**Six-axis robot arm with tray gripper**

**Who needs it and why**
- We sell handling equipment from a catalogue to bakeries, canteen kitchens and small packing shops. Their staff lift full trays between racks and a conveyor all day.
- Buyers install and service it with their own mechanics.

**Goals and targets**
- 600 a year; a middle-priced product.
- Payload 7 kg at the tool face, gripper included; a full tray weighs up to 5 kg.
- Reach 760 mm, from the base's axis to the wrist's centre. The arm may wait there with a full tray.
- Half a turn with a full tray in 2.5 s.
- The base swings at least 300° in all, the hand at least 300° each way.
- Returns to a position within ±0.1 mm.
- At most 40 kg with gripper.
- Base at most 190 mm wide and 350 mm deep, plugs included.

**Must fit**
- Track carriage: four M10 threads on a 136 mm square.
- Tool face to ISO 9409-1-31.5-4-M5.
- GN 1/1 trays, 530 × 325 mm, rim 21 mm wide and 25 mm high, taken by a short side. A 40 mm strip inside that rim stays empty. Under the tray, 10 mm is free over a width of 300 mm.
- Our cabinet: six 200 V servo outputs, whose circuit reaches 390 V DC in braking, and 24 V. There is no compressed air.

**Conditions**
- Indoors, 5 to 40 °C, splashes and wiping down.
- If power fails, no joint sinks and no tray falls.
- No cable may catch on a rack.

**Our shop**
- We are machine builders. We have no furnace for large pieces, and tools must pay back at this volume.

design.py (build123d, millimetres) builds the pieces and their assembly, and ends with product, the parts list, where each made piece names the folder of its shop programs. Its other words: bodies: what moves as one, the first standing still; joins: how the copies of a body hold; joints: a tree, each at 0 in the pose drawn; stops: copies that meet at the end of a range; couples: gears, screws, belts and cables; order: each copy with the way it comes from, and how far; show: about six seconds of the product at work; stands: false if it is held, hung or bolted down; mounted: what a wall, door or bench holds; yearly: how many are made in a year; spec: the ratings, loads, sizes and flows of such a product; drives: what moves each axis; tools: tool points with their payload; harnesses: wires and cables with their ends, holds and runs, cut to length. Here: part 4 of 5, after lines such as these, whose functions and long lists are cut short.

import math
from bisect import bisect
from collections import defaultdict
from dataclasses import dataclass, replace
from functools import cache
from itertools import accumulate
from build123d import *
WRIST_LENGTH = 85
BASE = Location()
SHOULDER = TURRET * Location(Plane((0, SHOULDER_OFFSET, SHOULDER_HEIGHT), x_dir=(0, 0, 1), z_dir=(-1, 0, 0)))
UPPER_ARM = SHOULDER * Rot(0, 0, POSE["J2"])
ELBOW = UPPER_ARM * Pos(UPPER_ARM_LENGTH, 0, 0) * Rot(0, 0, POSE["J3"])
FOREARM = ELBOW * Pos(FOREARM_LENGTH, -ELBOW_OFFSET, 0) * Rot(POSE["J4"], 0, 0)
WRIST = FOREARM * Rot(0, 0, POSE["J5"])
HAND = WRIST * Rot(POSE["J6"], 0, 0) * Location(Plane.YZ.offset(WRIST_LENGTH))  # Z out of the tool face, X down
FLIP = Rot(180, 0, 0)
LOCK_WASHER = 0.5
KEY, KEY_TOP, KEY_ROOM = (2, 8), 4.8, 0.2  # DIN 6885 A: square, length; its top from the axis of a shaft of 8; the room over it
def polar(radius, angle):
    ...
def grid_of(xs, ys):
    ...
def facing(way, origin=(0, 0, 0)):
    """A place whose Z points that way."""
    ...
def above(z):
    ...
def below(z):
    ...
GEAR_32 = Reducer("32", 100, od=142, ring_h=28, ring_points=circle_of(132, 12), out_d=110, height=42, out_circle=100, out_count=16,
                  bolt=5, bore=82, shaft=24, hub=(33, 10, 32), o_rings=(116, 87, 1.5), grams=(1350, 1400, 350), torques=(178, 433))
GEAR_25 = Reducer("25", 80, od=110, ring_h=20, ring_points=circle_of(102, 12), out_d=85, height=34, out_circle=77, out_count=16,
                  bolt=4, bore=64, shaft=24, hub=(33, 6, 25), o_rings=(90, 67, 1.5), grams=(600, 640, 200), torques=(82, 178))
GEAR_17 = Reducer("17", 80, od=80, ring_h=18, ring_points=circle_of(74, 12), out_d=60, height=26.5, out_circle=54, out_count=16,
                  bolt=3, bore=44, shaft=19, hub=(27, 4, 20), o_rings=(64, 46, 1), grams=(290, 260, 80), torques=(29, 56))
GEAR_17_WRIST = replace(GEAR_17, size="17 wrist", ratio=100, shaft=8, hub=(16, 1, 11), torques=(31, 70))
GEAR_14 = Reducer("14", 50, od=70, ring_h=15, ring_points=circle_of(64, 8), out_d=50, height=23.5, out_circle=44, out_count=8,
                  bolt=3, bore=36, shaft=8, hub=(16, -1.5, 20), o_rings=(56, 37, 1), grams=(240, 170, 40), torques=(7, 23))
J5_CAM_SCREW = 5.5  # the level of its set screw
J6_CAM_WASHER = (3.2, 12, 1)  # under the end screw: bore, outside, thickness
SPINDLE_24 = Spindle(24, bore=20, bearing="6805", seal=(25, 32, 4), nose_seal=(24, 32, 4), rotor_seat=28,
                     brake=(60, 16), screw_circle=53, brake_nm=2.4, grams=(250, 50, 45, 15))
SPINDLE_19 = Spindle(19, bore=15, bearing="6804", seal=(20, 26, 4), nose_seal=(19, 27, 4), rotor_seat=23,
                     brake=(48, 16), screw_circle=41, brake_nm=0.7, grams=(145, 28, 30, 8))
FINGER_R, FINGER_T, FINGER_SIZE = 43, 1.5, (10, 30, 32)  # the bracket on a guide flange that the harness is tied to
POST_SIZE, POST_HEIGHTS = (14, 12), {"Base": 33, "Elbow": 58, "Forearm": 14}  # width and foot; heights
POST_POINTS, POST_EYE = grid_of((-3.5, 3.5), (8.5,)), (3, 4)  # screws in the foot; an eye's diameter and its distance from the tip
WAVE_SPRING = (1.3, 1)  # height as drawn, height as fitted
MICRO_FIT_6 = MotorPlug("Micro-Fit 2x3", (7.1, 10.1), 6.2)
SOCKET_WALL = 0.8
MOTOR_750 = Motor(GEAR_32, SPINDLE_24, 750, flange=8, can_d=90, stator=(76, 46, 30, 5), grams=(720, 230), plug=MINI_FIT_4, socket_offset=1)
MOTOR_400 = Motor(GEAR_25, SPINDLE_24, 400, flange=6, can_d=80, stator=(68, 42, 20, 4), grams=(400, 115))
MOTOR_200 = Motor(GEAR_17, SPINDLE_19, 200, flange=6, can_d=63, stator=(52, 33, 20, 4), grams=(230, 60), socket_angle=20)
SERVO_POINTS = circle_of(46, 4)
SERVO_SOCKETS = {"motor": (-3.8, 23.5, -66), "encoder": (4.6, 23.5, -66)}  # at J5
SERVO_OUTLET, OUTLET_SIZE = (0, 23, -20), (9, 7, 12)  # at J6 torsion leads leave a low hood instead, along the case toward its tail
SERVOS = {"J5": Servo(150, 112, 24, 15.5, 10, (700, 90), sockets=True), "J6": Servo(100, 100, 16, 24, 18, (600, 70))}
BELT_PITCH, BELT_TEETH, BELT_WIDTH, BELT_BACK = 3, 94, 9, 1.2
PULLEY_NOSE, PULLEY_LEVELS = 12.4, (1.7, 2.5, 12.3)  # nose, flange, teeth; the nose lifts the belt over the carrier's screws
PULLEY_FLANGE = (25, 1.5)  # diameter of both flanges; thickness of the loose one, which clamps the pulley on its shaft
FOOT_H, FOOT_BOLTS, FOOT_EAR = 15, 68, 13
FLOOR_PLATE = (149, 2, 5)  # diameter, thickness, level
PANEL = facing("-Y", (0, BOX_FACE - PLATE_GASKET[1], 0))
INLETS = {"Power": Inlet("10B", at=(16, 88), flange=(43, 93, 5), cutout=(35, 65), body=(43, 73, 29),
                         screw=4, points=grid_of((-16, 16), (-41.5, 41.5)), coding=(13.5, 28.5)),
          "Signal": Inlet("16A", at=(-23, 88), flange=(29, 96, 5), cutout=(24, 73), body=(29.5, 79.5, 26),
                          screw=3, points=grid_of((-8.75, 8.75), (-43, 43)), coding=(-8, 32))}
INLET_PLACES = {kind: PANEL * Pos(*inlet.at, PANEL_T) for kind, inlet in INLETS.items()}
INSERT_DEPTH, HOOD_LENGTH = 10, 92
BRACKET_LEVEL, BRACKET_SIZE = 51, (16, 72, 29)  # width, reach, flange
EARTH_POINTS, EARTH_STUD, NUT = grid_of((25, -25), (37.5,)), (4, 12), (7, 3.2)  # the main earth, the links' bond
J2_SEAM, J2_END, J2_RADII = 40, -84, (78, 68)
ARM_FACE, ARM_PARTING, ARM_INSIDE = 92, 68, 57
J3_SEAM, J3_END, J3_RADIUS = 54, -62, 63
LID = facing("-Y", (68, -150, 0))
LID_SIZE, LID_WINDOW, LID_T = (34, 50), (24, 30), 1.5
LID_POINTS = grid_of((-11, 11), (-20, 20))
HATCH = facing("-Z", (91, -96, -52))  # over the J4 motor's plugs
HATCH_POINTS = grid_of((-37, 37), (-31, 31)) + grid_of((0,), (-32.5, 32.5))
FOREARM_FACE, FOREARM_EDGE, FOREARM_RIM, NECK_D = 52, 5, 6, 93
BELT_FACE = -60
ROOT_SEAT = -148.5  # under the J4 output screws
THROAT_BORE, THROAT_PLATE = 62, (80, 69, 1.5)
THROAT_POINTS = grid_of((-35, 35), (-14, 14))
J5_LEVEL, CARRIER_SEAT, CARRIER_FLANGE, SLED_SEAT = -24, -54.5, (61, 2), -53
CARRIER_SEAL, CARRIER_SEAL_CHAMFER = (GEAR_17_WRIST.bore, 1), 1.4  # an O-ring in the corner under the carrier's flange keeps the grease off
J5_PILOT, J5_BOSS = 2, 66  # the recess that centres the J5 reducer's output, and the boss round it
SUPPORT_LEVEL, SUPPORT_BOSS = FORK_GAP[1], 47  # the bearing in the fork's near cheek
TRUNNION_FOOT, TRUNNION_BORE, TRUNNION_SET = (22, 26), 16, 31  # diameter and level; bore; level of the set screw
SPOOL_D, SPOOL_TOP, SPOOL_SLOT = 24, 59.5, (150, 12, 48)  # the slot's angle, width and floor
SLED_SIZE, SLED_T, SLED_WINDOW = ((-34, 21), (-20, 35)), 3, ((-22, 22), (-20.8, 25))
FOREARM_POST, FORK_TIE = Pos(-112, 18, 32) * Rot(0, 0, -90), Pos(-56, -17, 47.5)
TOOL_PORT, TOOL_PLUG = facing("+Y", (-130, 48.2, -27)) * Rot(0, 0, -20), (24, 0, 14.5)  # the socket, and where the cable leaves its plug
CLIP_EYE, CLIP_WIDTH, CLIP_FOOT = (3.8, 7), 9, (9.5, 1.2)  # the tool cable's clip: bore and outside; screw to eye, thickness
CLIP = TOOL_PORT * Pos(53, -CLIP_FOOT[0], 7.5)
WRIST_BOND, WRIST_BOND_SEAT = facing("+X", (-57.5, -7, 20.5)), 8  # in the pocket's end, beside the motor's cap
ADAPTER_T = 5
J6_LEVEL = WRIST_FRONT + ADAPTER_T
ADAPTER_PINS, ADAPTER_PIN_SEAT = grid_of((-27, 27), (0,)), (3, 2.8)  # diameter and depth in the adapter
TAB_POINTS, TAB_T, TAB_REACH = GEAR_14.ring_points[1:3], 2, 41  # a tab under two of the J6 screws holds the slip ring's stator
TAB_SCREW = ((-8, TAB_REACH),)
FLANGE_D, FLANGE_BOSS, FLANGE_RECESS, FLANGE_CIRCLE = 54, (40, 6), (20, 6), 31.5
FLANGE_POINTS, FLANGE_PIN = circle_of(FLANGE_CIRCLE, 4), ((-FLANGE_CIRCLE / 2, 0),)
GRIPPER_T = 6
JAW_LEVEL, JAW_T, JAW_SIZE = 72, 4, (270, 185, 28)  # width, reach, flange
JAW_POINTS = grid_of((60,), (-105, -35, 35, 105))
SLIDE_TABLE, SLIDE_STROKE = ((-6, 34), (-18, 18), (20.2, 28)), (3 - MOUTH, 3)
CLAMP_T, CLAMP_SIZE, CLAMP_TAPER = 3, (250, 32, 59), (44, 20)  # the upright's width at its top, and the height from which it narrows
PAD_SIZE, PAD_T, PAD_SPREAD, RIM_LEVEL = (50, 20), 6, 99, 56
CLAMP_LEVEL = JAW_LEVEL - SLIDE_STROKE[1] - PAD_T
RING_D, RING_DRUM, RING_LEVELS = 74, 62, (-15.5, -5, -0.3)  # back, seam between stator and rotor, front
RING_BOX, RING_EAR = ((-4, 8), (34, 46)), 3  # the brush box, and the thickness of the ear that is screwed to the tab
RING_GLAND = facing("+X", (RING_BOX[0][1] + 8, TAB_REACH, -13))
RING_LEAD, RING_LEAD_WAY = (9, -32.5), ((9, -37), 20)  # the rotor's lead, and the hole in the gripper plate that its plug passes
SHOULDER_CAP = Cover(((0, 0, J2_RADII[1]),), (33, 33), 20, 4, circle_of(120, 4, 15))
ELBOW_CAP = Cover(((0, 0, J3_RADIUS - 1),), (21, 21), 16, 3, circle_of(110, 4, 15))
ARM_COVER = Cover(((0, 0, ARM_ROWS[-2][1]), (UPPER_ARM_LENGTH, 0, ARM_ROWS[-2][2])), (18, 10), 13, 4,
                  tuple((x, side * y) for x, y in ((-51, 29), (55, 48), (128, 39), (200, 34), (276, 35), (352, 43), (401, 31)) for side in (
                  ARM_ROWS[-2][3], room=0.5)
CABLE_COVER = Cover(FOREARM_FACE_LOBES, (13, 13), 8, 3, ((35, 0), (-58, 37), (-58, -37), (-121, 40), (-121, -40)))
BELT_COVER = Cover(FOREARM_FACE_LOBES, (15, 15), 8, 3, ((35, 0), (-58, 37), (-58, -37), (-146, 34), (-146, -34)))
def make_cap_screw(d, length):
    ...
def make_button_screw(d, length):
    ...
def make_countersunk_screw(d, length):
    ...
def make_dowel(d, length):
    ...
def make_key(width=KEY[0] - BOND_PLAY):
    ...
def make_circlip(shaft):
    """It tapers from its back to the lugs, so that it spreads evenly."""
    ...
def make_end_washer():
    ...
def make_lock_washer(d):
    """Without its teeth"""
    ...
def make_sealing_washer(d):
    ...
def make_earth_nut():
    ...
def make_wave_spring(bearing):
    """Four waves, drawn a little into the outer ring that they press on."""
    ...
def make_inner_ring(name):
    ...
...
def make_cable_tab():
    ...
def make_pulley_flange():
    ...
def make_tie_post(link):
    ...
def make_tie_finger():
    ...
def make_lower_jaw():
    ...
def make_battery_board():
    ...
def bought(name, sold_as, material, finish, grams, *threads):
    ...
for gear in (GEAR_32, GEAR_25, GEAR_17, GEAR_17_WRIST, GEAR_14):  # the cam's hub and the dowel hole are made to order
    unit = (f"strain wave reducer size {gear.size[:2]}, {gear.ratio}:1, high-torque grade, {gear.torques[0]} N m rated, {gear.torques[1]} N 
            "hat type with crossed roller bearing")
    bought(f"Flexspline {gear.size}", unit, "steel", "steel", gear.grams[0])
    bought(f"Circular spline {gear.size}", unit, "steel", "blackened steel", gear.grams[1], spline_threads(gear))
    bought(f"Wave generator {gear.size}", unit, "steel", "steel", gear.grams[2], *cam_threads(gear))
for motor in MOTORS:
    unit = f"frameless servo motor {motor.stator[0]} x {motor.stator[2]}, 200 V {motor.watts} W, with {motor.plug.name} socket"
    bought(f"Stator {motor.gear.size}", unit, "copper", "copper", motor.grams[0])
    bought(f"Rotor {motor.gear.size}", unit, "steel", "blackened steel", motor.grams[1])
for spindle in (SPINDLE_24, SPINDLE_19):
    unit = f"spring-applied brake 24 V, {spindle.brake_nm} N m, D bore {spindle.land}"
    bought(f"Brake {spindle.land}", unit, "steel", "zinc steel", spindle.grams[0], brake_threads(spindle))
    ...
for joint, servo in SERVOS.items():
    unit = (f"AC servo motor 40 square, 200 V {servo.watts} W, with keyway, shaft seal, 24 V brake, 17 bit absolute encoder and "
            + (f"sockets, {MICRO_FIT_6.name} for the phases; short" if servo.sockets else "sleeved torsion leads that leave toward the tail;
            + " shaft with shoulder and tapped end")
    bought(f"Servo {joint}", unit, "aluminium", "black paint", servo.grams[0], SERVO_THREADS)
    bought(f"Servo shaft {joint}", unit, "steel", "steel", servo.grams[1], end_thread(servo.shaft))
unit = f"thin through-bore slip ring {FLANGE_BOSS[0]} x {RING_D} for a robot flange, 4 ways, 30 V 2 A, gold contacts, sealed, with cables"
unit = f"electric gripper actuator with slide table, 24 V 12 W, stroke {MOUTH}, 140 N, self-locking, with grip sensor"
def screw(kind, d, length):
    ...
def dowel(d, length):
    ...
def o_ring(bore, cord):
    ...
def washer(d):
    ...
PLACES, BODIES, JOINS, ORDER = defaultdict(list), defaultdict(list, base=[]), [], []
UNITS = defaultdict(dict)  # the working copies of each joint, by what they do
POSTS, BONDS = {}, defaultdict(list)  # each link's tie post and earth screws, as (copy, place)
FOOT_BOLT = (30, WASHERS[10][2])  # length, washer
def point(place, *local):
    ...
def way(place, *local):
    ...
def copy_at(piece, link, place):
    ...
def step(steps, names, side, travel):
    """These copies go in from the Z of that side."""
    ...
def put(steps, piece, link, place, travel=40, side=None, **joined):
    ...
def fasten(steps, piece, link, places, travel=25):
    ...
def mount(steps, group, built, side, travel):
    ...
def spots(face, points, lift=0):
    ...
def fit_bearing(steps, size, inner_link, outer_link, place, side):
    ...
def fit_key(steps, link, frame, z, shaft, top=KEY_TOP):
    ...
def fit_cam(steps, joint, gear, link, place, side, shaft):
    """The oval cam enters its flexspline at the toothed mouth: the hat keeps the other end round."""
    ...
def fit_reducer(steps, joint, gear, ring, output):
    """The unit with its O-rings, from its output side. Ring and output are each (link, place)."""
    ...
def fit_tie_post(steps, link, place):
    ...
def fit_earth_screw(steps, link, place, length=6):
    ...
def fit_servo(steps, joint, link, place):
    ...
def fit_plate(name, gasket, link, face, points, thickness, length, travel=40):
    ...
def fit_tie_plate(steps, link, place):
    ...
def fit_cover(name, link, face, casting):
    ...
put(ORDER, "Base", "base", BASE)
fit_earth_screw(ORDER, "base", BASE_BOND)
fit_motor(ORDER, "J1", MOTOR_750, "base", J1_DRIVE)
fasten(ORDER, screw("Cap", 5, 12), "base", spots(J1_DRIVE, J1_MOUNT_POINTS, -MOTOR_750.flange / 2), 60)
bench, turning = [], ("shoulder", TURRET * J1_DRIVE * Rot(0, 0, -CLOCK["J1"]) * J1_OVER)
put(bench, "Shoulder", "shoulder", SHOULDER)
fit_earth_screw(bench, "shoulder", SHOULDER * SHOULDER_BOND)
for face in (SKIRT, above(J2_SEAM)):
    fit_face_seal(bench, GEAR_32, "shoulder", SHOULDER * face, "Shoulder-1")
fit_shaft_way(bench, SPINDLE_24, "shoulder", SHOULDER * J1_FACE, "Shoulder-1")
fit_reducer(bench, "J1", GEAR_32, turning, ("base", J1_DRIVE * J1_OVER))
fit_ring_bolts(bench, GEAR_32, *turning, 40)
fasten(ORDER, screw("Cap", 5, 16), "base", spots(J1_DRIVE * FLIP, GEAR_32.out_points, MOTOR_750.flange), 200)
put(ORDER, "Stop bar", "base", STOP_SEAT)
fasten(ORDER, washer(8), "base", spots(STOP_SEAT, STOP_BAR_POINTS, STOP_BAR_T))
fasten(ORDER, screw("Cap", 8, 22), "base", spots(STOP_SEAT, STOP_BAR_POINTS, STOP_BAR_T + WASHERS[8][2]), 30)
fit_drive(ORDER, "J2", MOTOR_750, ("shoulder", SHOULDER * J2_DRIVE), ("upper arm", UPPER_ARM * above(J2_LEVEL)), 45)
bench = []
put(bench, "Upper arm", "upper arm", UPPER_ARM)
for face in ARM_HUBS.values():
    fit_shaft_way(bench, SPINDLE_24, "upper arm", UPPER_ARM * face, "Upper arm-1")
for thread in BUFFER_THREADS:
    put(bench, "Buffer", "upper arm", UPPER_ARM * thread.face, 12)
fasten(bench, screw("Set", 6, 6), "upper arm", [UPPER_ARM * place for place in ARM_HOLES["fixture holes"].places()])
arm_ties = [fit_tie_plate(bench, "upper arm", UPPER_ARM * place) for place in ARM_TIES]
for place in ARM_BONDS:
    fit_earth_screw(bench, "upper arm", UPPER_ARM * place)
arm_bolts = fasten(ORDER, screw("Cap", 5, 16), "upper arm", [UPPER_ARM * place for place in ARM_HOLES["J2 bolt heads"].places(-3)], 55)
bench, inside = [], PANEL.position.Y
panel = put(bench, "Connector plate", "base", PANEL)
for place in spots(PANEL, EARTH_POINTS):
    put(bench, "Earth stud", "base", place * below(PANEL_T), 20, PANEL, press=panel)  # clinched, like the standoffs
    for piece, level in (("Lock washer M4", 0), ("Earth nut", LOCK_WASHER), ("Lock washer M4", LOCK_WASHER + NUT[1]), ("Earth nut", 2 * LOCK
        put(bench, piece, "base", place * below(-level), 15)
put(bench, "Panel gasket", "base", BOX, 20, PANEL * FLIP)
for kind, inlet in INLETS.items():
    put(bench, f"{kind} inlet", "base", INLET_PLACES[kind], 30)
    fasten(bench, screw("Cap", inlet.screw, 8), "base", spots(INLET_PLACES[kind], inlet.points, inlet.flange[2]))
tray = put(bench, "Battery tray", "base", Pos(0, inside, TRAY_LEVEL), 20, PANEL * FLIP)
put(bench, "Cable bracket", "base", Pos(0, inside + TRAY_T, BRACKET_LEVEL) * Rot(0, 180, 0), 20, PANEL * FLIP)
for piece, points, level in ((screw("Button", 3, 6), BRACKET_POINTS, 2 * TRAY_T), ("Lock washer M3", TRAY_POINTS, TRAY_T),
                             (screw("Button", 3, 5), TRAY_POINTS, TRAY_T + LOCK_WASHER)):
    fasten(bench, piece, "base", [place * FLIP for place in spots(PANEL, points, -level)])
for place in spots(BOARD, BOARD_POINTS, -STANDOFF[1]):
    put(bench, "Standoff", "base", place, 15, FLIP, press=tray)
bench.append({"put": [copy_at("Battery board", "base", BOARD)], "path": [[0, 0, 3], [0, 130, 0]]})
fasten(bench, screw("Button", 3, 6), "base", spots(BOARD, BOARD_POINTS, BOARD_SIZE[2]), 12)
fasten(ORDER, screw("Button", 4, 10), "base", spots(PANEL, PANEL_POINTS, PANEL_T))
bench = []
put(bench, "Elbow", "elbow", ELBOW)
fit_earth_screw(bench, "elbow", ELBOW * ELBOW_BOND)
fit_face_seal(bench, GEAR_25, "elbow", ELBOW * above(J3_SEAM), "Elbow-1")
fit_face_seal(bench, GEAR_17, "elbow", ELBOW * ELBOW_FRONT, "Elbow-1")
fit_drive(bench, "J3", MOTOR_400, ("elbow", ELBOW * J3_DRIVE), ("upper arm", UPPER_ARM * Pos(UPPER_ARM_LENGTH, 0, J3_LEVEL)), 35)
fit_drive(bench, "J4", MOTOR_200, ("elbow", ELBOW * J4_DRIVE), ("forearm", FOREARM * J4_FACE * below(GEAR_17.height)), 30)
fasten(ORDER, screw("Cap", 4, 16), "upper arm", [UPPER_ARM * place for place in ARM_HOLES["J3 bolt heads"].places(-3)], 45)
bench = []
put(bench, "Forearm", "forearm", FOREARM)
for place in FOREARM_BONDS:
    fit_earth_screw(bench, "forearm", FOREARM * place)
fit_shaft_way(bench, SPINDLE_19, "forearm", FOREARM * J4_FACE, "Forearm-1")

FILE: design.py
fasten(ORDER, screw("Cap", 3, 16), "forearm", spots(FOREARM * facing("+X", (ROOT_SEAT, 0, 0)), GEAR_17.out_points), 220)

# The J5 motor on its slotted plate; the harness is drawn in before the throat is closed.
bench, j5, J5_SERVO = [], FOREARM * J5_DRIVE, FOREARM * SLED * Rot(0, 180, 0)
shaft = fit_servo(bench, "J5", "forearm", J5_SERVO)
put(bench, "Motor plate", "forearm", FOREARM * SLED * Pos(0, 0, -SLED_T), side=j5)
fasten(bench, screw("Button", 3, 8), "forearm", spots(J5_SERVO, SERVO_POINTS, SLED_T))
PULLEYS = {"J5 rotor": J5_SERVO * above(SERVOS["J5"].shoulder), "J5 input": j5 * above(CARRIER_TOP)}
put(bench, "Pulley", "J5 rotor", PULLEYS["J5 rotor"], glue=shaft)
mount(ORDER, "J5 motor", bench, j5, 130)
fasten(ORDER, washer(3), "forearm", slots := [FOREARM * place for place in FOREARM_HOLES["motor plate screws"].places(SLED_T)])
fasten(ORDER, screw("Button", 3, 10), "forearm", [place * Pos(0, 0, 0.5) for place in slots])
fit_tie_post(ORDER, "forearm", FOREARM * FOREARM_POST)
fork_tie = fit_tie_plate(ORDER, "forearm", FOREARM * FORK_TIE)
for piece in ("Tool socket", "Tool plug"):
    put(ORDER, piece, "forearm", FOREARM * TOOL_PORT, 20)
fit_plate("Throat plate", "Throat gasket", "forearm", FOREARM * THROAT_FACE, THROAT_POINTS, THROAT_PLATE[2], 6, 130)

# The wrist is built on the bench with J6 and the J5 reducer. The motor's leads go ahead of it along their groove, and are drawn
# out through the trunnion's seat with the earth wire. The wrist slides into the fork, and then sideways into its recess.
# The motor adapter is bedded in liquid flange sealant: on the servo's face against the grease, and on the wrist body against water.
bench, unit, j6 = [], [], WRIST * J6_DRIVE
put(bench, "Wrist body", "wrist", WRIST)
fit_earth_screw(bench, "wrist", WRIST * WRIST_BOND, 5)  # its thread is sealed from outside
for place in spots(WRIST * WRIST_FACE, ADAPTER_PINS, -5.5):
    put(bench, dowel(3, 8), "wrist", place, 12)
J6_SERVO = j6 * Pos(0, 0, -ADAPTER_T)
shaft = fit_servo(unit, "J6", "wrist", J6_SERVO)
put(unit, "Motor adapter", "wrist", j6)
fasten(unit, screw("Countersunk", 3, 10), "wrist", spots(j6, SERVO_POINTS))
mount(bench, "J6 motor", unit, j6, 120)
fit_reducer(bench, "J6", GEAR_14, ("wrist", j6), ("hand", HAND * Pos(0, 0, J6_LEVEL - WRIST_LENGTH)))
put(bench, "Cable tab", "wrist", j6 * above(GEAR_14.ring_h))
fasten(bench, screw("Cap", 3, 25), "wrist", spots(j6, J6_BOLTS, GEAR_14.ring_h), 40)
fasten(bench, screw("Cap", 3, 30), "wrist", spots(j6, TAB_POINTS, GEAR_14.ring_h + TAB_T), 40)
fit_cam(bench, "J6", GEAR_14, "J6 rotor", j6, j6, shaft)
put(bench, "End washer", "J6 rotor", j6 * above(GEAR_14.hub[2]))
put(bench, screw("Button", 3, 8), "J6 rotor", j6 * above(GEAR_14.hub[2] + J6_CAM_WASHER[2]))
put(bench, "Tool flange", "hand", HAND)
fasten(bench, screw("Cap", 3, 8), "hand", spots(HAND, GEAR_14.out_points, -FLANGE_BOSS[1] - 3.2))
fit_reducer(bench, "J5", GEAR_17_WRIST, ("wrist", WRIST * below(J5_LEVEL)), ("forearm", j5))
fasten(bench, screw("Cap", 3, 25), "wrist", spots(WRIST * below(J5_LEVEL), J5_BOLTS, GEAR_17_WRIST.ring_h))
ORDER += [{"group": "wrist", "steps": bench}, {"put": ["@wrist"], "path": [way(FOREARM, 0, 0, J5_PILOT + 0.3), way(FOREARM, 120, 0, 0)]}]
put(ORDER, dowel(*GEAR_17_WRIST.dowel), "forearm", j5 * Pos(*GEAR_17_WRIST.dowel_point[0], GEAR_17_WRIST.height - GEAR_17_WRIST.dowel[1] / 2), 20)

# The trunnion goes over the J6 leads. Its bearing floats in the cheek: the reducer's crossed rollers locate the wrist.
# Its foot and shoulder are bedded in the same flange sealant.
bench = []
trunnion = put(bench, "Trunnion", "wrist", WRIST * TRUNNION)
JOINS.append([fit_bearing(bench, "6805", "wrist", "forearm", WRIST * above(SUPPORT_LEVEL), WRIST * FLIP)[0], trunnion, "press"])
mount(ORDER, "trunnion", bench, WRIST, 40)
put(ORDER, screw("Set", 4, 10), "wrist", WRIST * TRUNNION_SCREW)

# The J5 input shaft in its carrier, and the belt
bench, unit = [], []
carrier = put(bench, "Bearing carrier", "forearm", j5)
put(bench, o_ring(*CARRIER_SEAL), "forearm", j5 * above(J5_LEVEL - CARRIER_SEAT - 0.39 * CARRIER_SEAL[1]), 30, j5 * FLIP)
put(bench, "Wave spring 688", "forearm", j5 * above(INPUT_BEARINGS["688"] - WAVE_SPRING[1]))
shaft = put(unit, "Pulley shaft", "J5 input", j5)
for (size, level), side in zip(INPUT_BEARINGS.items(), (j5 * FLIP, j5)):
    inner, outer = fit_bearing(unit, size, "J5 input", "forearm", j5 * above(level), side)
    JOINS.append([inner, shaft, "glue"])
JOINS.append([outer, carrier, "glue"])
mount(bench, "J5 shaft", unit, j5, 45)
for level in PULLEY_SHAFT_KEYS:
    fit_key(bench, "J5 input", j5, level, shaft)
fit_cam(bench, "J5", GEAR_17_WRIST, "J5 input", j5, j5 * FLIP, shaft)
put(bench, screw("Set", 3, 3), "J5 input", j5 * facing("+X", (KEY_TOP + 3, 0, J5_CAM_SCREW)), 10)  # it bears on the key
put(bench, "Pulley", "J5 input", PULLEYS["J5 input"], glue=shaft)
mount(ORDER, "J5 input", bench, j5, 45)
fasten(ORDER, screw("Button", 3, 12), "forearm", spots(j5, GEAR_17_WRIST.out_points, CARRIER_TOP))
bought("Belt", f"toothed belt HTD {BELT_TEETH * BELT_PITCH}-3M-{BELT_WIDTH}", "rubber CR", "black rubber", 5)
# It is slipped over the pulleys with the motor plate slack, and then tensioned to 45 N, against a peak pull of 70 N
ORDER.append({"put": [copy_at("Belt", "forearm", PULLEYS["J5 input"] * above((sum(PULLEY_LEVELS[1:]) - BELT_WIDTH) / 2))], "in_place": "threaded"})

for link, place in PULLEYS.items():
    put(ORDER, "Pulley flange", link, place * above(PULLEY_LEVELS[2]))
    put(ORDER, screw("Button", 3, 8), link, place * above(PULLEY_LEVELS[2] + PULLEY_FLANGE[1]))

# Covers
fit_plate("Floor plate", "Floor gasket", "base", below(FLOOR_PLATE[2]), BASE_HOLES["plate screws"].points, FLOOR_PLATE[1], 8)
fit_cover("Shoulder cap", "shoulder", SHOULDER * below(J2_END), "Shoulder-1")
fit_cover("Arm cover", "upper arm", UPPER_ARM * above(ARM_FACE), "Upper arm-1")
fit_cover("Elbow cap", "elbow", ELBOW * below(J3_END), "Elbow-1")
fit_plate("Elbow lid", "Lid gasket", "elbow", ELBOW * LID, LID_POINTS, LID_T, 6)
fit_plate("Elbow hatch", "Hatch gasket", "elbow", ELBOW * HATCH, HATCH_POINTS, LID_T, 6)
fit_cover("Cable cover", "forearm", FOREARM * above(FOREARM_FACE), "Forearm-1")
fit_cover("Belt cover", "forearm", FOREARM * below(BELT_FACE), "Forearm-1")

# Once the axes are zeroed: the slip ring, whose cable is clipped to the forearm, and the tray gripper
step(ORDER, [copy_at("Slip ring stator", "wrist", RING := j6 * above(WRIST_LENGTH - J6_LEVEL)), copy_at("Slip ring rotor", "hand", HAND)], HAND, 30)
for thread in RING_THREADS:
    put(ORDER, screw("Set", 3, 6), "hand", HAND * thread.face * above((FLANGE_BOSS[0] - RING_D) / 2 + 6), 25)
fasten(ORDER, screw("Cap", 3, 6), "wrist", spots(RING, TAB_SCREW, RING_FOOT + RING_EAR))
put(ORDER, "Cable clip", "forearm", FOREARM * CLIP, 20)
put(ORDER, screw("Button", 4, 8), "forearm", FOREARM * CLIP * above(CLIP_FOOT[1]), 20)
bench, front = [], HAND * above(GRIPPER_T)
plate = put(bench, "Gripper plate", "hand", HAND)
put(bench, "Centring bush", "hand", HAND, 20, HAND * FLIP, press=plate)
put(bench, dowel(5, 12), "hand", HAND * Pos(*FLANGE_PIN[0], -GRIPPER_T), 20, HAND * FLIP, press=plate)
jaw = HAND * Location(Plane((JAW_LEVEL + JAW_T, 0, -JAW_T), x_dir=(0, -1, 0), z_dir=(-1, 0, 0)))
put(bench, "Lower jaw", "hand", jaw, 30, jaw * FLIP)
fasten(bench, screw("Button", 4, 10), "hand", [place * FLIP for place in spots(HAND, JAW_POINTS, -JAW_T)])
for y in (-PAD_SPREAD, PAD_SPREAD):
    put(bench, "Clamp pad", "hand", front * Pos(RIM_LEVEL, y) * Rot(0, 0, 90), glue=plate)
mount(ORDER, "gripper", bench, HAND, 40)
fasten(ORDER, screw("Countersunk", 5, 12), "hand", spots(front, FLANGE_POINTS, -0.2))
step(ORDER, [copy_at("Gripper slide", "hand", front), copy_at("Gripper ram", "clamp", front)], front, 30)
fasten(ORDER, screw("Cap", 4, 20), "hand", [front * place for place in SLIDE_HOLES[1].places(-SLIDE_HOLES[1].depth)])
clamp = front * Location(Plane((CLAMP_LEVEL, 0, SLIDE_TABLE[2][1]), x_dir=(0, -1, 0), z_dir=(-1, 0, 0)))
bench = []
bar = put(bench, "Clamp bar", "clamp", clamp)
for x in (-PAD_SPREAD, PAD_SPREAD):
    put(bench, "Clamp pad", "clamp", clamp * Pos(x, CLAMP_SIZE[1] - PAD_SIZE[1] / 2 - 1) * FLIP, glue=bar)
mount(ORDER, "clamp", bench, front, 40)
fasten(ORDER, screw("Button", 4, 10), "clamp", [front * place for place in RAM_THREADS.places(CLAMP_T)])
put(ORDER, "Gripper plug", "hand", front * GRIPPER_PORT, 10)

# Bolted to the track's carriage
foot_bolts = []
for side in (-1, 1):
    for piece, level in ((washer(10), FOOT_H), (screw("Cap", 10, FOOT_BOLT[0]), FOOT_H + FOOT_BOLT[1])):
        pair = [copy_at(piece, "base", Pos(x, side * FOOT_BOLTS, level)) for x in (-FOOT_BOLTS, FOOT_BOLTS)]
        ORDER.append({"put": pair, "path": [[0, 0, 35], [0, side * 180, 0]]})
    foot_bolts += pair
for kind, place in INLET_PLACES.items():
    put(ORDER, f"{kind} hood", "base", place, snap=f"{kind} inlet-1")  # two levers swing over its pegs

# ---------------------------------------------------------------- Wiring
# The controller stands in its own cabinet, with the six servo amplifiers, the brake outputs and the stop circuit,
# whose contactor cuts the amplifiers' supply and lets the brakes fall. Two cables reach the base:
#   power:  U, V, W and earth of each motor, 200 V: J1, J2 4.4 A (13 A peak), J3 2.8 A (8.4), J4 1.6 A (4.9), J5 1.3 A (4.2), J6 0.9 A (2.9)
#           The phases are pulsed from a DC bus of 283 to 340 V, 390 V in braking. The inlet is rated 500 V; wires and plugs 600 V.
#   signal: 5 V, 0.1 A and one RS-485 pair for each encoder; one switched 24 V, 0.3 A for each brake;
#           24 V, 0.5 A, an output and an input for the gripper, by way of the slip ring
# The signals pass the battery board, which adds 3.6 V to keep each encoder's turn count, and a 33 V suppressor across each brake.
# The encoder pairs' screens (FG) run through every plug to the signal inlet's earth terminal.
# The wiring parts at plugs in the upper arm and in the forearm. Through the joints its fine PTFE wires lie loose in a greased braid.
# A protective conductor of its own goes from the connector plate to a screw on each casting, through no plug: 0.07 Ohm to the wrist.
# On base, shoulder and elbow it goes on from the same crimp, in a lug for 1.5 to 2.5 mm2.

AXES = range(1, 7)
TOOL_NETS, TOOL_COLOURS = ["+24V", "GRIP", "0V", "GRIPPED"], ["brown", "white", "blue", "black"]  # pins 1 to 4 of an M8 socket
ENCODER_NETS = {k: ["+5V", "GND", f"SD{k}A", f"SD{k}B", "FG"] for k in AXES}
BRAKE_NETS = {k: [f"BRK{k}", "0V", f"BAT{(k + 1) // 2}"] for k in AXES}
HEADER_NETS = {"J1": [*(f"SD{k}{line}" for k in AXES for line in "AB"), "+5V", "GND", *(f"BRK{k}" for k in AXES), "0V", "FG", "+24V_IN", *TOOL_NETS[1:]],
               "J2": [net for k in AXES for net in ENCODER_NETS[k]],
               "J3": [*(net for k in AXES for net in BRAKE_NETS[k]), *TOOL_NETS]}
PHASES = {1: ("AWG20", 4.4), 2: ("AWG20", 4.4), 3: ("AWG22", 2.8), 4: ("AWG24", 1.6), 5: ("AWG24", 1.3), 6: ("AWG24", 0.9)}
# J1 to J5 each take a row of the power inlet's 20-pole module, and J6 four poles of its 6-pole one.
INSERT_PINS = {"Power": tuple((x, y) for y, x in grid_of(range(-18, 3, 5), (-9, -3, 3, 9))) + grid_of((-8, 0, 8), (11, 18)),
               "Signal": grid_of((-5, 5), range(-20, 21, 5)) + grid_of((0,), range(-15, 16, 5)) + ((0, 30),)}
EARTH_PIN = len(INSERT_PINS["Signal"])  # the earth terminal, which mates first
FRAME_EARTH = (0, 28)  # the power inlet's is a screw terminal on its frame, and mates first too
FRAMES = {1: (J1_DRIVE, MOTOR_750), 2: (SHOULDER * J2_DRIVE, MOTOR_750), 3: (ELBOW * J3_DRIVE, MOTOR_400), 4: (ELBOW * J4_DRIVE, MOTOR_200)}
INSERTS = {kind: place * below(-12) for kind, place in INLET_PLACES.items()}


def end(on, by, mouth, row=(1, 0, 0), **words):
    """An end whose wires leave along the mouth's Z."""
    return {"on": on, "by": by, "at": point(mouth), "out": way(mouth), "row": way(mouth, *row), **words}


def insert(kind):
    """Its contacts are crimped, and snap into it; "spring" is"""
    return end(f"{kind} inlet-1", "spring", INSERTS[kind], pins={str(k): point(INSERTS[kind], *p) for k, p in enumerate(INSERT_PINS[kind], 1)})


THREADED = {"fitted_in_place": True, "keyed": "a numbered sleeve, and its length"}  # housings go on once the wires are through the shafts
ARM_PLUGS = {"arm power": ("Micro-Fit 2x8", facing("-X", (183, 0, 83.7))), "arm encoders": ("DF11 20", facing("-X", (183, -25, 83))),
             "arm brakes": ("DF11 16", facing("-X", (183, 23, 83)))}
ARM_TAILS = (90, 100, 100)
WRIST_PLUGS = {"motor 6": (MICRO_FIT_6.name, facing("-X", (-69, 14, 48.2))), "encoder 6": ("PicoBlade 6", facing("-X", (-69, 26, 47)))}
TOOL_PLUGS = {"tool": ("PicoBlade 4", facing("+Z", (-83, 39, 12)))}


def inline(plugs, on, link, mates=None):
    """One half of each inline pair: the half toward the base, or the one that mates with it in the named harness."""
    if mates:
        return {name: end(on, by, link * place * FLIP, mates=f"{mates}.{name}") for name, (by, place) in plugs.items()}
    return {name: end(on, by, link * place, **THREADED) for name, (by, place) in plugs.items()}


def drive_plugs(k):
    unit = UNITS[f"J{k}"]
    if k in FRAMES:
        frame, motor = FRAMES[k]
        return {f"{which} {k}": end(unit[which], by, frame * socket_mouth(motor, which) * FLIP, (0, 1, 0), **THREADED)
                for which, by in (("motor", motor.plug.name), ("brake", "JST PH 2"), ("encoder", "JST GH 6"))}
    return {f"{which} {k}": end(unit["motor"], by, J5_SERVO * facing("+Y", SERVO_SOCKETS[which]), (0, 1, 0), **THREADED)
            for which, by in (("motor", MICRO_FIT_6.name), ("encoder", "JST GH 6"))}


def tie(on, place, at, along):
    return {"tie": on, "at": point(place, *at), "along": way(place, *along)}


def led(place, *points):
    return [point(place, *p) for p in points]


def braided(*via):
    return {"via": list(via), "cover": "braid"}


def wire(net, start, finish, size, colour, amps):
    return [net, start, finish, f"{size} PTFE flex 600 V {colour}", amps]


def trunk_pins(slot, prefix=""):
    """The twelve pins of one axis in the plugs that the axes share: power, encoder, then brake and battery."""
    return [f"{prefix}{plug}.{count * slot + n + 1}" for plug, count in (("power", 4), ("encoders", 5), ("brakes", 3)) for n in range(count)]


def motor_pins(k):
    brake = [f"brake {k}.{n}" for n in (1, 2)] if k in FRAMES else [f"motor {k}.{n}" for n in (5, 6)]
    return [*(f"motor {k}.{n}" for n in range(1, 5)), *(f"encoder {k}.{n}" for n in range(1, 6)), *brake, f"encoder {k}.6"]


def data_pair(nets, starts, finishes, kind="screened twisted pair robot cable"):
    (start, first), (finish, last) = (zip(*(pin.split(".") for pin in pins)) for pins in (starts, finishes))
    return {"kind": f"2x0.08 {kind}", "d": 1.9, "from": start[0], "to": finish[0],
            "cores": [[*core, 0.01] for core in zip(nets, first, last, ("blue", "violet", "screen"))]}


def conductors(stretches, *others):
    """The wires and the screened pair of each axis, from one set of twelve pins to another."""
    wires, cables = list(others), []
    for k, starts, finishes in stretches:
        size, amps = PHASES[k]
        nets = [*(f"{phase}{k}" for phase in "UVW"), "PE", *ENCODER_NETS[k], *BRAKE_NETS[k]]
        singles = {0: (size, "red", amps), 1: (size, "white", amps), 2: (size, "black", amps), 3: (size, "green-yellow", 0),
                   4: ("AWG28", "orange", 0.1), 5: ("AWG28", "grey", 0.1),
                   9: ("AWG26", "yellow", 0.3), 10: ("AWG26", "brown", 0.3), 11: ("AWG28", "pink", 0.01)}
        wires += [wire(nets[n], starts[n], finishes[n], *kind) for n, kind in singles.items()]
        cables.append(data_pair(nets[6:9], starts[6:9], finishes[6:9]))
    return {"wires": wires, "cables": cables}


def tool_wires(start, finish, first=0, last=0):
    return [wire(net, f"{start}.{first + n}", f"{finish}.{last + n}", "AWG26", colour, 0.5) for n, (net, colour) in enumerate(zip(TOOL_NETS, TOOL_COLOURS), 1)]


def finger_tie(k, clear, way):
    frame, motor = FRAMES[k]
    return tie(UNITS[f"J{k}"]["finger"], frame, (FINGER_R + clear, 0, -motor.brake - 3), (0, 0, way))


def post_tie(link, clear, way):
    return tie(*POSTS[link], (0, -clear, POST_HEIGHTS[link.capitalize()] - POST_EYE[1]), (0, 0, way))


def lug(link, angle, k=0):
    copy, place = BONDS[link][k]
    return end(copy, "ring M3", place * Rot(0, 0, angle) * facing("+X"), (0, 1, 0), fitted_in_place=True)


def earth_chain(size, *ends):
    return [wire("PE", f"{a}.1", f"{b}.1", size, "green-yellow", 0) for a, b in zip(ends, ends[1:])]


def big_motor_runs(k, hold):
    """From the tie behind the J1 or J2 motor to its sockets."""
    frame = FRAMES[k][0]
    return [[hold, 90, *led(frame, (44, -12, -103), (27, -30, -105)), f"motor {k}"],
            [hold, 72, *led(frame, (45, 7, -104), (30, 21, -107)), f"brake {k}"],
            [hold, 96, *led(frame, (42, 9, -105), (16, 28, -110)), f"encoder {k}"]]


def earth_lead(k, length):
    """From the motor socket's earth pin to a screw of its own."""
    (frame, motor), unit = FRAMES[k], UNITS[f"J{k}"]
    screw_seat = end_shield_holes(motor)[1].places()[0].position
    outlet = socket_mouth(motor, "motor") * facing("-Y", (0, -motor.plug.socket[1] / 2 - SOCKET_WALL, 3))
    eye = Pos(screw_seat) * Rot(0, 0, motor.earth_angle + 10) * facing("+Y")
    return {"name": f"Earth lead {k}", "after": unit["brake"], "runs": [["socket", length, "lug"]],
            "ends": {"socket": end(unit["motor"], "lead", frame * outlet), "lug": end(unit["earth"], "ring M3", frame * eye, (0, 1, 0))},
            "wires": [wire("PE", "socket.1", "lug.1", PHASES[k][0], "green-yellow", 0)]}


J3_FRAME, J4_FRAME = FRAMES[3][0], FRAMES[4][0]
BASE_HARNESS = {
    "name": "Base", "after": arm_bolts[-1],
    "ends": {"power": insert("Power"), "power earth": end("Power inlet-1", "ferrule", INSERTS["Power"] * Pos(FRAME_EARTH)),
             "encoders": {"board": "Battery board-1", "ref": "J2"}, "brakes": {"board": "Battery board-1", "ref": "J3"},
             **{f"stud {k}": end(f"Earth stud-{k}", "ring M4", PANEL * facing(out, (*at, -2 * LOCK_WASHER - NUT[1])), row)
                for k, at, out, row in zip((1, 2), EARTH_POINTS, ("-X", "+X"), ((0, 1, 0), (0, -1, 0)))},
             "base earth": lug("base", 90), "shoulder earth": lug("shoulder", 125), "arm earth": lug("upper arm", 0),
             **drive_plugs(1), **drive_plugs(2), **inline(ARM_PLUGS, "Upper arm-1", UPPER_ARM)},
    "holds": {"drawer": tie("Cable bracket-1", BASE, (0, -45, BRACKET_LEVEL + 5.5), (0, 1, 0)),
              "base": finger_tie(1, 5.8, -1),
              "J1 axis": post_tie("base", 5.3, -1),
              "shoulder": finger_tie(2, 5.5, -1),
              "arm low": tie(arm_ties[0], UPPER_ARM * ARM_TIES[0], (TIE_REACH, 0, TIE_T + 4.8), (-1, 0, 0))},
    "runs": [["power earth", 48, *led(BASE, (11, -90, 52), (4, -98, 42)), "stud 1"], ["stud 2", 95, "drawer"], ["power", 95, "drawer"], ["encoders", 55, "drawer"], ["brakes", 58, "drawer"],
             braided("drawer", 250, *led(BASE, (12, -18, 57), (40, -10, 66), (57, -24, 90), (44, -43, 120), (10, -59, 137), (-22, -50, 135)), "base"),
             *big_motor_runs(1, "base"), ["base", 86, *led(BASE, (-33, -48, 119), (-28, -70, 123), (-24, -88, 124)), "base earth"],
             braided("base", 190, *led(BASE, (-41, -29, 70), (-47, -10, 44), (-45, 20, 33), (-29, 42, 32), (-9, 30, 34)), "J1 axis"),
             braided("J1 axis", 282, *led(J1_DRIVE, (0, 0, -88), (0, 0, -20), (0, 0, 54)), *led(SHOULDER, (-80, -38, -11), (-55, -30, -35)), "shoulder"),
             *big_motor_runs(2, "shoulder"), ["shoulder", 72, *led(SHOULDER, (-44, -17, -96), (-45, -2, -99), (-46, 6, -88)), "shoulder earth"],
             braided("shoulder", 344, *led(FRAMES[2][0], (43, 0, -106), (24, 0, -116), (5, 0, -106), (0, 0, -88), (0, 0, -20), (0, 0, 54)),
                     *led(UPPER_ARM, (10, 0, 85), (40, 0, 94)), "arm low"),
             *(["arm low", length, plug] for plug, length in zip(ARM_PLUGS, ARM_TAILS)), ["arm low", 70, *led(UPPER_ARM, (135, 10, 84)), "arm earth"]],
    **conductors([(k, trunk_pins(k - 1), motor_pins(k) if k < 3 else trunk_pins(k - 3, "arm ")) for k in AXES],
                 wire("PE", "power earth.1", "stud 1.1", "AWG16", "green-yellow", 0), *earth_chain("AWG16", "stud 2", "base earth"),
                 *earth_chain("AWG18", "base earth", "shoulder earth", "arm earth"),
                 *tool_wires("brakes", "arm brakes", 18, 12))}
ARM_HARNESS = {
    "name": "Arm", "after": "Tool socket-1",
    "ends": {**inline(ARM_PLUGS, "Upper arm-1", UPPER_ARM, "Base"), **drive_plugs(3), **drive_plugs(4), **drive_plugs(5),
             **inline(WRIST_PLUGS | TOOL_PLUGS, "Forearm-1", FOREARM),
             "arm earth": lug("upper arm", 180, 1), "elbow earth": lug("elbow", -110), "forearm earth": lug("forearm", 150)},
    "holds": {"arm high": tie(arm_ties[1], UPPER_ARM * ARM_TIES[1], (TIE_REACH, 0, TIE_T + 4.8), (1, 0, 0)),
              "elbow": finger_tie(3, 4.8, 1),
              "J4 axis": post_tie("elbow", 3.6, -1),
              "forearm": post_tie("forearm", 3.6, 1)},
    "runs": [*([plug, length, "arm high"] for plug, length in zip(ARM_PLUGS, ARM_TAILS)), ["arm earth", 70, *led(UPPER_ARM, (231, 10, 84)), "arm high"],
             braided("arm high", 324, *led(UPPER_ARM, (332, 0, 94), (361, 0, 91)),
                     *led(J3_FRAME, (0, 0, 44), (0, 0, -20), (0, 0, -77), (5, 0, -94), (23, 0, -102), (42, 0, -93)), "elbow"),
             ["elbow", 98, *led(J3_FRAME, (48, -5, -57), (46, -18, -60), (38, -28, -77), (24, -34, -84)), "motor 3"],
             ["elbow", 92, *led(J3_FRAME, (48, 5, -57), (47, 17, -60), (42, 21, -82), (31, 24, -90)), "brake 3"],
             ["elbow", 118, *led(J3_FRAME, (48, 7, -54), (42, 28, -58), (28, 39, -80), (15, 36, -91)), "encoder 3"],
             *(["elbow", length, *led(ELBOW, (32, -60, -16)), f"{which} 4"] for which, length in (("motor", 125), ("brake", 105), ("encoder", 95))),
             ["elbow", 80, *led(ELBOW, (17, -43, -60), (0, -44, -70), (-20, -40, -66)), "elbow earth"],
             braided("elbow", 88, *led(ELBOW, (20, -48, -24), (7, -61, -15), (1, -75, -5), (7, -87, 1)), "J4 axis"),
             braided("J4 axis", 234, *led(J4_FRAME, (0, 0, -80), (0, 0, -20), (0, 0, 38)), *led(FOREARM, (-126, 9, 12), (-117, 16, 29)), "forearm"),
             *(["forearm", length, *led(FOREARM, (-108, 21, 55), (-93, 26, 51), (-87, 30, 32), (-93, 34, 16)), f"{which} 5"]
               for which, length in zip(SERVO_SOCKETS, (96, 106))),
             *(["forearm", length, *led(FOREARM, (-107, y, 55)), plug]
               for plug, y, length in (("motor 6", 17, 48), ("encoder 6", 20, 56), ("tool", 23, 80), ("forearm earth", 15, 47)))],
    **conductors([(k, trunk_pins(k - 3, "arm "), motor_pins(k)) for k in AXES[2:]], *tool_wires("arm brakes", "tool", 12),
                 *earth_chain("AWG18", "arm earth", "elbow earth", "forearm earth"))}
# Between the ties on the trunnion and on the fork, the J6 leads wind and unwind like a clock spring: J5 bends them, and twists nothing.
SPOOL_TIE = (SPOOL_D / 2 + 2.6, 0, SPOOL_TOP - 3.2)
SLOT_TIE = Rot(0, 0, SPOOL_SLOT[0]) * Pos(TRUNNION_BORE / 2, SPOOL_SLOT[1] / 2 - 2.8, SPOOL_TOP - 5)
BORE_WAY = ((3, 3, 31), (5, 0, 41), (1, -4, 49))
WRIST_LEADS = {
    "name": "Wrist leads", "after": "@trunnion",
    "ends": {"servo": end(UNITS["J6"]["motor"], "lead", J6_SERVO * facing("-Z", SERVO_OUTLET), pitch=0.5), **inline(WRIST_PLUGS, "Forearm-1", FOREARM, "Arm"),
             "forearm earth": lug("forearm", 80, 1), "wrist earth": lug("wrist", 0) | {"after": BONDS["wrist"][0][0]}},
    "holds": {"slot": tie(trunnion, WRIST * TRUNNION * SLOT_TIE, (0, 0, 0), (0.92, -0.27, 0.28)),
              "spool": tie(trunnion, WRIST * TRUNNION, SPOOL_TIE, (0, -1, 0)),
              "fork": tie(fork_tie, FOREARM * FORK_TIE, (TIE_REACH, 0, TIE_T + 2.6), (-1, 0, 0))},
    "runs": [braided("servo", 64, *led(WRIST, (11, 2, 22.5)), *led(WRIST * TRUNNION, *BORE_WAY), "slot"),
             ["wrist earth", 100, *led(WRIST, (-50, 9, 22), (-30, 5, 23), (-9, 0, 23)), *led(WRIST * TRUNNION, *BORE_WAY), "slot"],
             braided("slot", 55, *led(WRIST * TRUNNION, (-11, 11, 56), (-4, 19, 56), (7, 19, 56), (14, 10, 56)), "spool"),
             braided("spool", 228, *led(WRIST * TRUNNION, *((*polar(min(16 + 1.2 * n, 24), -45 * n), SPOOL_TIE[2] - min(n, 5.5)) for n in range(1, 12))), "fork"),
             *(["fork", length, plug] for plug, length in zip(WRIST_PLUGS, (41, 60))), ["fork", 34, "forearm earth"]],
    **conductors([(6, [f"servo.{n}" for n in range(1, 13)], motor_pins(6))], *earth_chain("AWG20", "forearm earth", "wrist earth"))}
SOCKET_LEADS = {
    "name": "Socket leads", "after": "Tool socket-1",
    "ends": {"socket": end("Tool socket-1", "lead", FOREARM * TOOL_PORT * below(-7), pitch=1.4), **inline(TOOL_PLUGS, "Forearm-1", FOREARM, "Arm")},
    "runs": [["socket", 85, *led(FOREARM, (-120, 28, -26), (-88, 36, -12)), "tool"]], "wires": tool_wires("socket", "tool")}
SIGNAL_PINS = {net: (f"signal.{EARTH_PIN if net == 'FG' else n}", f"board.{HEADER_NETS['J1'].index(net) + 1}")
               for n, net in enumerate(dict.fromkeys(HEADER_NETS["J1"]), 1)}
SIGNAL_HARNESS = {
    "name": "Signal", "after": "Battery board-1",
    "ends": {"signal": insert("Signal"), "board": {"board": "Battery board-1", "ref": "J1"}},
    "runs": [["signal", 70, "board"]],
    "cables": [data_pair(nets[2:4], *zip(*map(SIGNAL_PINS.get, nets[2:4])), "twisted pair") for nets in ENCODER_NETS.values()],
    "wires": [wire(net, *pins, "AWG22" if net in ("0V", "FG") else "AWG26", "white", {"0V": 2.3, "+5V": 0.6, "GND": 0.6, "+24V_IN": 0.5}.get(net, 0.3))
              for net, pins in SIGNAL_PINS.items() if not net.startswith("SD")]}


def tool_cores(start, finish):
    return [{"kind": "4x0.14 robot cable", "d": 3.9, "from": start, "to": finish,
             "cores": [[net, str(n), str(n), colour, 0.5] for n, (net, colour) in enumerate(zip(TOOL_NETS, TOOL_COLOURS), 1)]}]


# The tool cable hangs in a loop across J5, from its clip to the bend relief of the slip ring's stator. J6 moves no cable.
TOOL_CABLE = {
    "name": "Tool cable", "cables": tool_cores("arm", "stator"),
    "ends": {"arm": end("Tool socket-1", "M8 4", FOREARM * TOOL_PORT * facing("+X", TOOL_PLUG), drawn="Tool plug-1"),
             "stator": end("Slip ring stator-1", "lead", RING * RING_GLAND, pitch=0.8)},
    "holds": {"clip": {"by": "Cable clip-1", "at": point(FOREARM * CLIP * CLIP_AXIS), "along": way(FOREARM * CLIP * CLIP_AXIS)}},
    "runs": [["arm", 29.5, "clip"], ["clip", 350, *led(FOREARM, (-30, 85, 15), (10, 135, 50)), *led(WRIST, (55, 80, 50)), "stator"]]}
GRIPPER_LEAD = {
    "name": "Gripper lead", "cables": tool_cores("rotor", "gripper"), "runs": [["rotor", 34, "gripper"]],
    "ends": {"rotor": end("Slip ring rotor-1", "lead", HAND * Pos(*RING_LEAD, RING_LEVELS[2] + 2), pitch=0.8),
             "gripper": end("Gripper slide-1", "M8 4", front * GRIPPER_PORT * facing("+X", TOOL_PLUG), drawn="Gripper plug-1")}}


def controller_cable(kind, cable, amps):
    return {"name": f"{kind} cable", "runs": [["hood", 127, "controller"]],
            "cables": [{"kind": cable, "d": 13, "from": "hood", "to": "controller", "amps": amps}],
            "ends": {"hood": end(f"{kind} inlet-1", "heavy-duty", INLET_PLACES[kind] * above(HOOD_LENGTH), drawn=f"{kind} hood-1",
                                 keyed="its size, a coding pin, and inserts of opposite gender"),
                     "controller": {"by": "open", "at": point(BASE, INLETS[kind].at[0] - 12, -293, 14), "out": [0, 0.15, 1]}}}


HARNESSES = [BASE_HARNESS, ARM_HARNESS, WRIST_LEADS, SOCKET_LEADS, SIGNAL_HARNESS, TOOL_CABLE, GRIPPER_LEAD, *map(earth_lead, FRAMES, (80, 80, 70, 50)),
             controller_cable("Power", "screened robot cable 600 V", 4.4), controller_cable("Signal", "screened robot cable", 1)]

def copies(name, piece):
    return [place * piece for place in PLACES[name]]


if __name__ == "__main__":
    assembly = Compound(children=[
        *copies("Base", make_base()),  # Base
        *copies("Shoulder", make_shoulder()),  # Shoulder
        *copies("Upper arm", make_upper_arm()),  # Upper arm
        *copies("Elbow", make_elbow()),  # Elbow
        *copies("Forearm", make_forearm()),  # Forearm
        *copies("Wrist body", make_wrist_body()),  # Wrist body
        *copies("Shoulder cap", make_cover(SHOULDER_CAP)),  # Shoulder cap
        *copies("Arm cover", make_cover(ARM_COVER)),  # Arm cover
        *copies("Elbow cap", make_cover(ELBOW_CAP)),  # Elbow cap
        *copies("Cable cover", make_cover(CABLE_COVER)),  # Cable cover
        *copies("Belt cover", make_cover(BELT_COVER)),  # Belt cover
        *copies("Shoulder cap gasket", make_gasket(SHOULDER_CAP)),  # Shoulder cap gasket
        *copies("Arm cover gasket", make_gasket(ARM_COVER)),  # Arm cover gasket
        *copies("Elbow cap gasket", make_gasket(ELBOW_CAP)),  # Elbow cap gasket
        *copies("Cable cover gasket", make_gasket(CABLE_COVER)),  # Cable cover gasket
        *copies("Belt cover gasket", make_gasket(BELT_COVER)),  # Belt cover gasket
        *copies("Panel gasket", make_panel_gasket()),  # Panel gasket
        *copies("Floor gasket", make_floor_gasket()),  # Floor gasket
        *copies("Lid gasket", make_lid_gasket()),  # Lid gasket
        *copies("Throat gasket", make_throat_gasket()),  # Throat gasket
        *copies("Clamp pad", make_clamp_pad()),  # Clamp pad
        *copies("Hatch gasket", make_hatch_gasket()),  # Hatch gasket
        *copies("Face seal 32", make_face_seal(GEAR_32)),  # Face seal 32
        *copies("Face seal 25", make_face_seal(GEAR_25)),  # Face seal 25
        *copies("Face seal 17", make_face_seal(GEAR_17)),  # Face seal 17
        *copies("Stop bar", make_stop_bar()),  # Stop bar
        *copies("Elbow hatch", make_elbow_hatch()),  # Elbow hatch
        *copies("Base motor housing", make_base_motor_housing()),  # Base motor housing
        *copies("Bearing carrier", make_bearing_carrier()),  # Bearing carrier
        *copies("Pulley", make_pulley()),  # Pulley
        *copies("Motor adapter", make_motor_adapter()),  # Motor adapter
        *copies("Motor plate", make_motor_plate()),  # Motor plate
        *copies("Gripper plate", make_gripper_plate()),  # Gripper plate
        *copies("Clamp bar", make_clamp_bar()),  # Clamp bar
        *copies("Motor housing 32", make_motor_housing(MOTOR_750)),  # Motor housing 32
        *copies("Motor housing 25", make_motor_housing(MOTOR_400)),  # Motor housing 25
        *copies("Motor housing 17", make_motor_housing(MOTOR_200)),  # Motor housing 17
        *copies("End shield 32", make_end_shield(MOTOR_750)),  # End shield 32
        *copies("End shield 25", make_end_shield(MOTOR_400)),  # End shield 25
        *copies("End shield 17", make_end_shield(MOTOR_200)),  # End shield 17
        *copies("Pulley shaft", make_pulley_shaft()),  # Pulley shaft
        *copies("Rotor shaft 32", make_rotor_shaft(MOTOR_750)),  # Rotor shaft 32
        *copies("Rotor shaft 25", make_rotor_shaft(MOTOR_400)),  # Rotor shaft 25
        *copies("Rotor shaft 17", make_rotor_shaft(MOTOR_200)),  # Rotor shaft 17
        *copies("Guide tube 32", make_guide_tube(MOTOR_750)),  # Guide tube 32
        *copies("Guide tube 25", make_guide_tube(MOTOR_400)),  # Guide tube 25
        *copies("Guide tube 17", make_guide_tube(MOTOR_200)),  # Guide tube 17
        *copies("Guide flange 24", make_guide_flange(SPINDLE_24)),  # Guide flange 24
        *copies("Guide flange 19", make_guide_flange(SPINDLE_19)),  # Guide flange 19
        *copies("Guide bush 24", make_guide_bush(SPINDLE_24)),  # Guide bush 24
        *copies("Guide bush 19", make_guide_bush(SPINDLE_19)),  # Guide bush 19
        *copies("Tie finger", make_tie_finger()),  # Tie finger
        *copies("Base tie post", make_tie_post("Base")),  # Base tie post
        *copies("Elbow tie post", make_tie_post("Elbow")),  # Elbow tie post
        *copies("Forearm tie post", make_tie_post("Forearm")),  # Forearm tie post
        *copies("Pulley flange", make_pulley_flange()),  # Pulley flange
        *copies("Tool flange", make_tool_flange()),  # Tool flange
        *copies("Trunnion", make_trunnion()),  # Trunnion
        *copies("Centring bush", make_centring_bush()),  # Centring bush
        *copies("Elbow lid", make_elbow_lid()),  # Elbow lid
        *copies("Lower jaw", make_lower_jaw()),  # Lower jaw
        *copies("Floor plate", make_floor_plate()),  # Floor plate
        *copies("Battery tray", make_battery_tray()),  # Battery tray
        *copies("Cable bracket", make_cable_bracket()),  # Cable bracket
        *copies("Tie plate", make_tie_plate()),  # Tie plate
        *copies("Cable tab", make_cable_tab()),  # Cable tab
        *copies("Connector plate", make_connector_plate()),  # Connector plate
        *copies("Throat plate", make_throat_plate()),  # Throat plate
        *copies("Battery board", make_battery_board()),  # Battery board
        *copies("Flexspline 32", make_flexspline(GEAR_32)),  # Flexspline 32
        *copies("Circular spline 32", make_circular_spline(GEAR_32)),  # Circular spline 32
        *copies("Wave generator 32", make_wave_generator(GEAR_32)),  # Wave generator 32
        *copies("Flexspline 25", make_flexspline(GEAR_25)),  # Flexspline 25
        *copies("Circular spline 25", make_circular_spline(GEAR_25)),  # Circular spline 25
        *copies("Wave generator 25", make_wave_generator(GEAR_25)),  # Wave generator 25
        *copies("Flexspline 17", make_flexspline(GEAR_17)),  # Flexspline 17
        *copies("Circular spline 17", make_circular_spline(GEAR_17)),  # Circular spline 17
        *copies("Wave generator 17", make_wave_generator(GEAR_17)),  # Wave generator 17
        *copies("Flexspline 17 wrist", make_flexspline(GEAR_17_WRIST)),  # Flexspline 17 wrist
        *copies("Circular spline 17 wrist", make_circular_spline(GEAR_17_WRIST)),  # Circular spline 17 wrist
        *copies("Wave generator 17 wrist", make_wave_generator(GEAR_17_WRIST)),  # Wave generator 17 wrist
        *copies("Flexspline 14", make_flexspline(GEAR_14)),  # Flexspline 14
        *copies("Circular spline 14", make_circular_spline(GEAR_14)),  # Circular spline 14
        *copies("Wave generator 14", make_wave_generator(GEAR_14)),  # Wave generator 14
        *copies("Stator 32", make_stator(MOTOR_750)),  # Stator 32
        *copies("Rotor 32", make_rotor(MOTOR_750)),  # Rotor 32
        *copies("Stator 25", make_stator(MOTOR_400)),  # Stator 25
        *copies("Rotor 25", make_rotor(MOTOR_400)),  # Rotor 25
        *copies("Stator 17", make_stator(MOTOR_200)),  # Stator 17
        *copies("Rotor 17", make_rotor(MOTOR_200)),  # Rotor 17
        *copies("Brake 24", make_brake(SPINDLE_24)),  # Brake 24
        *copies("Brake disc 24", make_brake_disc(SPINDLE_24)),  # Brake disc 24
        *copies("Encoder 24", make_encoder(SPINDLE_24)),  # Encoder 24
        *copies("Code disc 24", make_code_disc(SPINDLE_24)),  # Code disc 24
        *copies("Wave spring 6805", make_wave_spring("6805")),  # Wave spring 6805
        *copies("Brake 19", make_brake(SPINDLE_19)),  # Brake 19
        *copies("Brake disc 19", make_brake_disc(SPINDLE_19)),  # Brake disc 19
        *copies("Encoder 19", make_encoder(SPINDLE_19)),  # Encoder 19
        *copies("Code disc 19", make_code_disc(SPINDLE_19)),  # Code disc 19
        *copies("Wave spring 6804", make_wave_spring("6804")),  # Wave spring 6804
        *copies("Wave spring 688", make_wave_spring("688")),  # Wave spring 688
        *copies("Servo J5", make_servo(SERVOS["J5"])),  # Servo J5
        *copies("Servo J6", make_servo(SERVOS["J6"])),  # Servo J6
        *copies("Servo shaft J5", make_servo_shaft(SERVOS["J5"])),  # Servo shaft J5
        *copies("Servo shaft J6", make_servo_shaft(SERVOS["J6"])),  # Servo shaft J6
        *copies("Power inlet", make_inlet(INLETS["Power"])),  # Power inlet
        *copies("Signal inlet", make_inlet(INLETS["Signal"])),  # Signal inlet
        *copies("Power hood", make_hood(INLETS["Power"])),  # Power hood
        *copies("Signal hood", make_hood(INLETS["Signal"])),  # Signal hood
        *copies("Tool socket", make_tool_socket()),  # Tool socket
        *copies("Tool plug", make_tool_plug(male=True)),  # Tool plug
        *copies("Gripper plug", make_tool_plug(male=False)),  # Gripper plug
        *copies("Gripper slide", make_gripper_slide()),  # Gripper slide
        *copies("Gripper ram", make_gripper_ram()),  # Gripper ram
        *copies("Slip ring stator", make_slip_ring_stator()),  # Slip ring stator
        *copies("Slip ring rotor", make_slip_ring_rotor()),  # Slip ring rotor
        *copies("Cable clip", make_cable_clip()),  # Cable clip
        *copies("Buffer", make_buffer()),  # Buffer
        *copies("Key", make_key()),  # Key
        *copies("Circlip 25", make_circlip(25)),  # Circlip 25
        *copies("Circlip 24", make_circlip(24)),  # Circlip 24
        *copies("Circlip 20", make_circlip(20)),  # Circlip 20
        *copies("Circlip 19", make_circlip(19)),  # Circlip 19
        *copies("End washer", make_end_washer()),  # End washer
        *copies("Lock washer M3", make_lock_washer(3)),  # Lock washer M3
        *copies("Sealing washer M3", make_sealing_washer(3)),  # Sealing washer M3
        *copies("Lock washer M4", make_lock_washer(4)),  # Lock washer M4
        *copies("Sealing washer M4", make_sealing_washer(4)),  # Sealing washer M4
        *copies("Lip seal 25x32x4", make_lip_seal(25, 32, 4)),  # Lip seal 25x32x4
        *copies("Lip seal 24x32x4", make_lip_seal(24, 32, 4)),  # Lip seal 24x32x4
        *copies("Lip seal 20x26x4", make_lip_seal(20, 26, 4)),  # Lip seal 20x26x4
        *copies("Lip seal 19x27x4", make_lip_seal(19, 27, 4)),  # Lip seal 19x27x4
        *copies("Belt", make_belt()),  # Belt
        *copies("Bearing 608 inner ring", make_inner_ring("608")),  # Bearing 608 inner ring
        *copies("Bearing 608 outer ring", make_outer_ring("608")),  # Bearing 608 outer ring
        *copies("Bearing 688 inner ring", make_inner_ring("688")),  # Bearing 688 inner ring
        *copies("Bearing 688 outer ring", make_outer_ring("688")),  # Bearing 688 outer ring
        *copies("Bearing 6804 inner ring", make_inner_ring("6804")),  # Bearing 6804 inner ring
        *copies("Bearing 6804 outer ring", make_outer_ring("6804")),  # Bearing 6804 outer ring
        *copies("Bearing 6805 inner ring", make_inner_ring("6805")),  # Bearing 6805 inner ring
        *copies("Bearing 6805 outer ring", make_outer_ring("6805")),  # Bearing 6805 outer ring
        *copies("Button screw M3x5", make_button_screw(3, 5)),  # Button screw M3x5
        *copies("Button screw M3x6", make_button_screw(3, 6)),  # Button screw M3x6
        *copies("Button screw M3x8", make_button_screw(3, 8)),  # Button screw M3x8
        *copies("Button screw M3x10", make_button_screw(3, 10)),  # Button screw M3x10
        *copies("Button screw M3x12", make_button_screw(3, 12)),  # Button screw M3x12
        *copies("Button screw M4x8", make_button_screw(4, 8)),  # Button screw M4x8
        *copies("Button screw M4x10", make_button_screw(4, 10)),  # Button screw M4x10
        *copies("Cap screw M3x5", make_cap_screw(3, 5)),  # Cap screw M3x5
        *copies("Cap screw M3x6", make_cap_screw(3, 6)),  # Cap screw M3x6
        *copies("Cap screw M3x8", make_cap_screw(3, 8)),  # Cap screw M3x8
        *copies("Cap screw M3x14", make_cap_screw(3, 14)),  # Cap screw M3x14
        *copies("Cap screw M3x16", make_cap_screw(3, 16)),  # Cap screw M3x16
        *copies("Cap screw M3x20", make_cap_screw(3, 20)),  # Cap screw M3x20
        *copies("Cap screw M3x25", make_cap_screw(3, 25)),  # Cap screw M3x25
        *copies("Cap screw M3x30", make_cap_screw(3, 30)),  # Cap screw M3x30
        *copies("Cap screw M4x8", make_cap_screw(4, 8)),  # Cap screw M4x8
        *copies("Cap screw M4x10", make_cap_screw(4, 10)),  # Cap screw M4x10
        *copies("Cap screw M4x16", make_cap_screw(4, 16)),  # Cap screw M4x16
        *copies("Cap screw M4x20", make_cap_screw(4, 20)),  # Cap screw M4x20
        *copies("Cap screw M4x35", make_cap_screw(4, 35)),  # Cap screw M4x35
        *copies("Cap screw M5x12", make_cap_screw(5, 12)),  # Cap screw M5x12
        *copies("Cap screw M5x16", make_cap_screw(5, 16)),  # Cap screw M5x16
        *copies("Cap screw M5x40", make_cap_screw(5, 40)),  # Cap screw M5x40
        *copies("Cap screw M5x45", make_cap_screw(5, 45)),  # Cap screw M5x45
        *copies("Cap screw M8x22", make_cap_screw(8, 22)),  # Cap screw M8x22
        *copies("Cap screw M10x30", make_cap_screw(10, 30)),  # Cap screw M10x30
        *copies("Countersunk screw M3x10", make_countersunk_screw(3, 10)),  # Countersunk screw M3x10
        *copies("Countersunk screw M5x12", make_countersunk_screw(5, 12)),  # Countersunk screw M5x12
        *copies("Dowel 3x8", make_dowel(3, 8)),  # Dowel 3x8
        *copies("Dowel 4x10", make_dowel(4, 10)),  # Dowel 4x10
        *copies("Dowel 5x12", make_dowel(5, 12)),  # Dowel 5x12
        *copies("Earth nut", make_earth_nut()),  # Earth nut
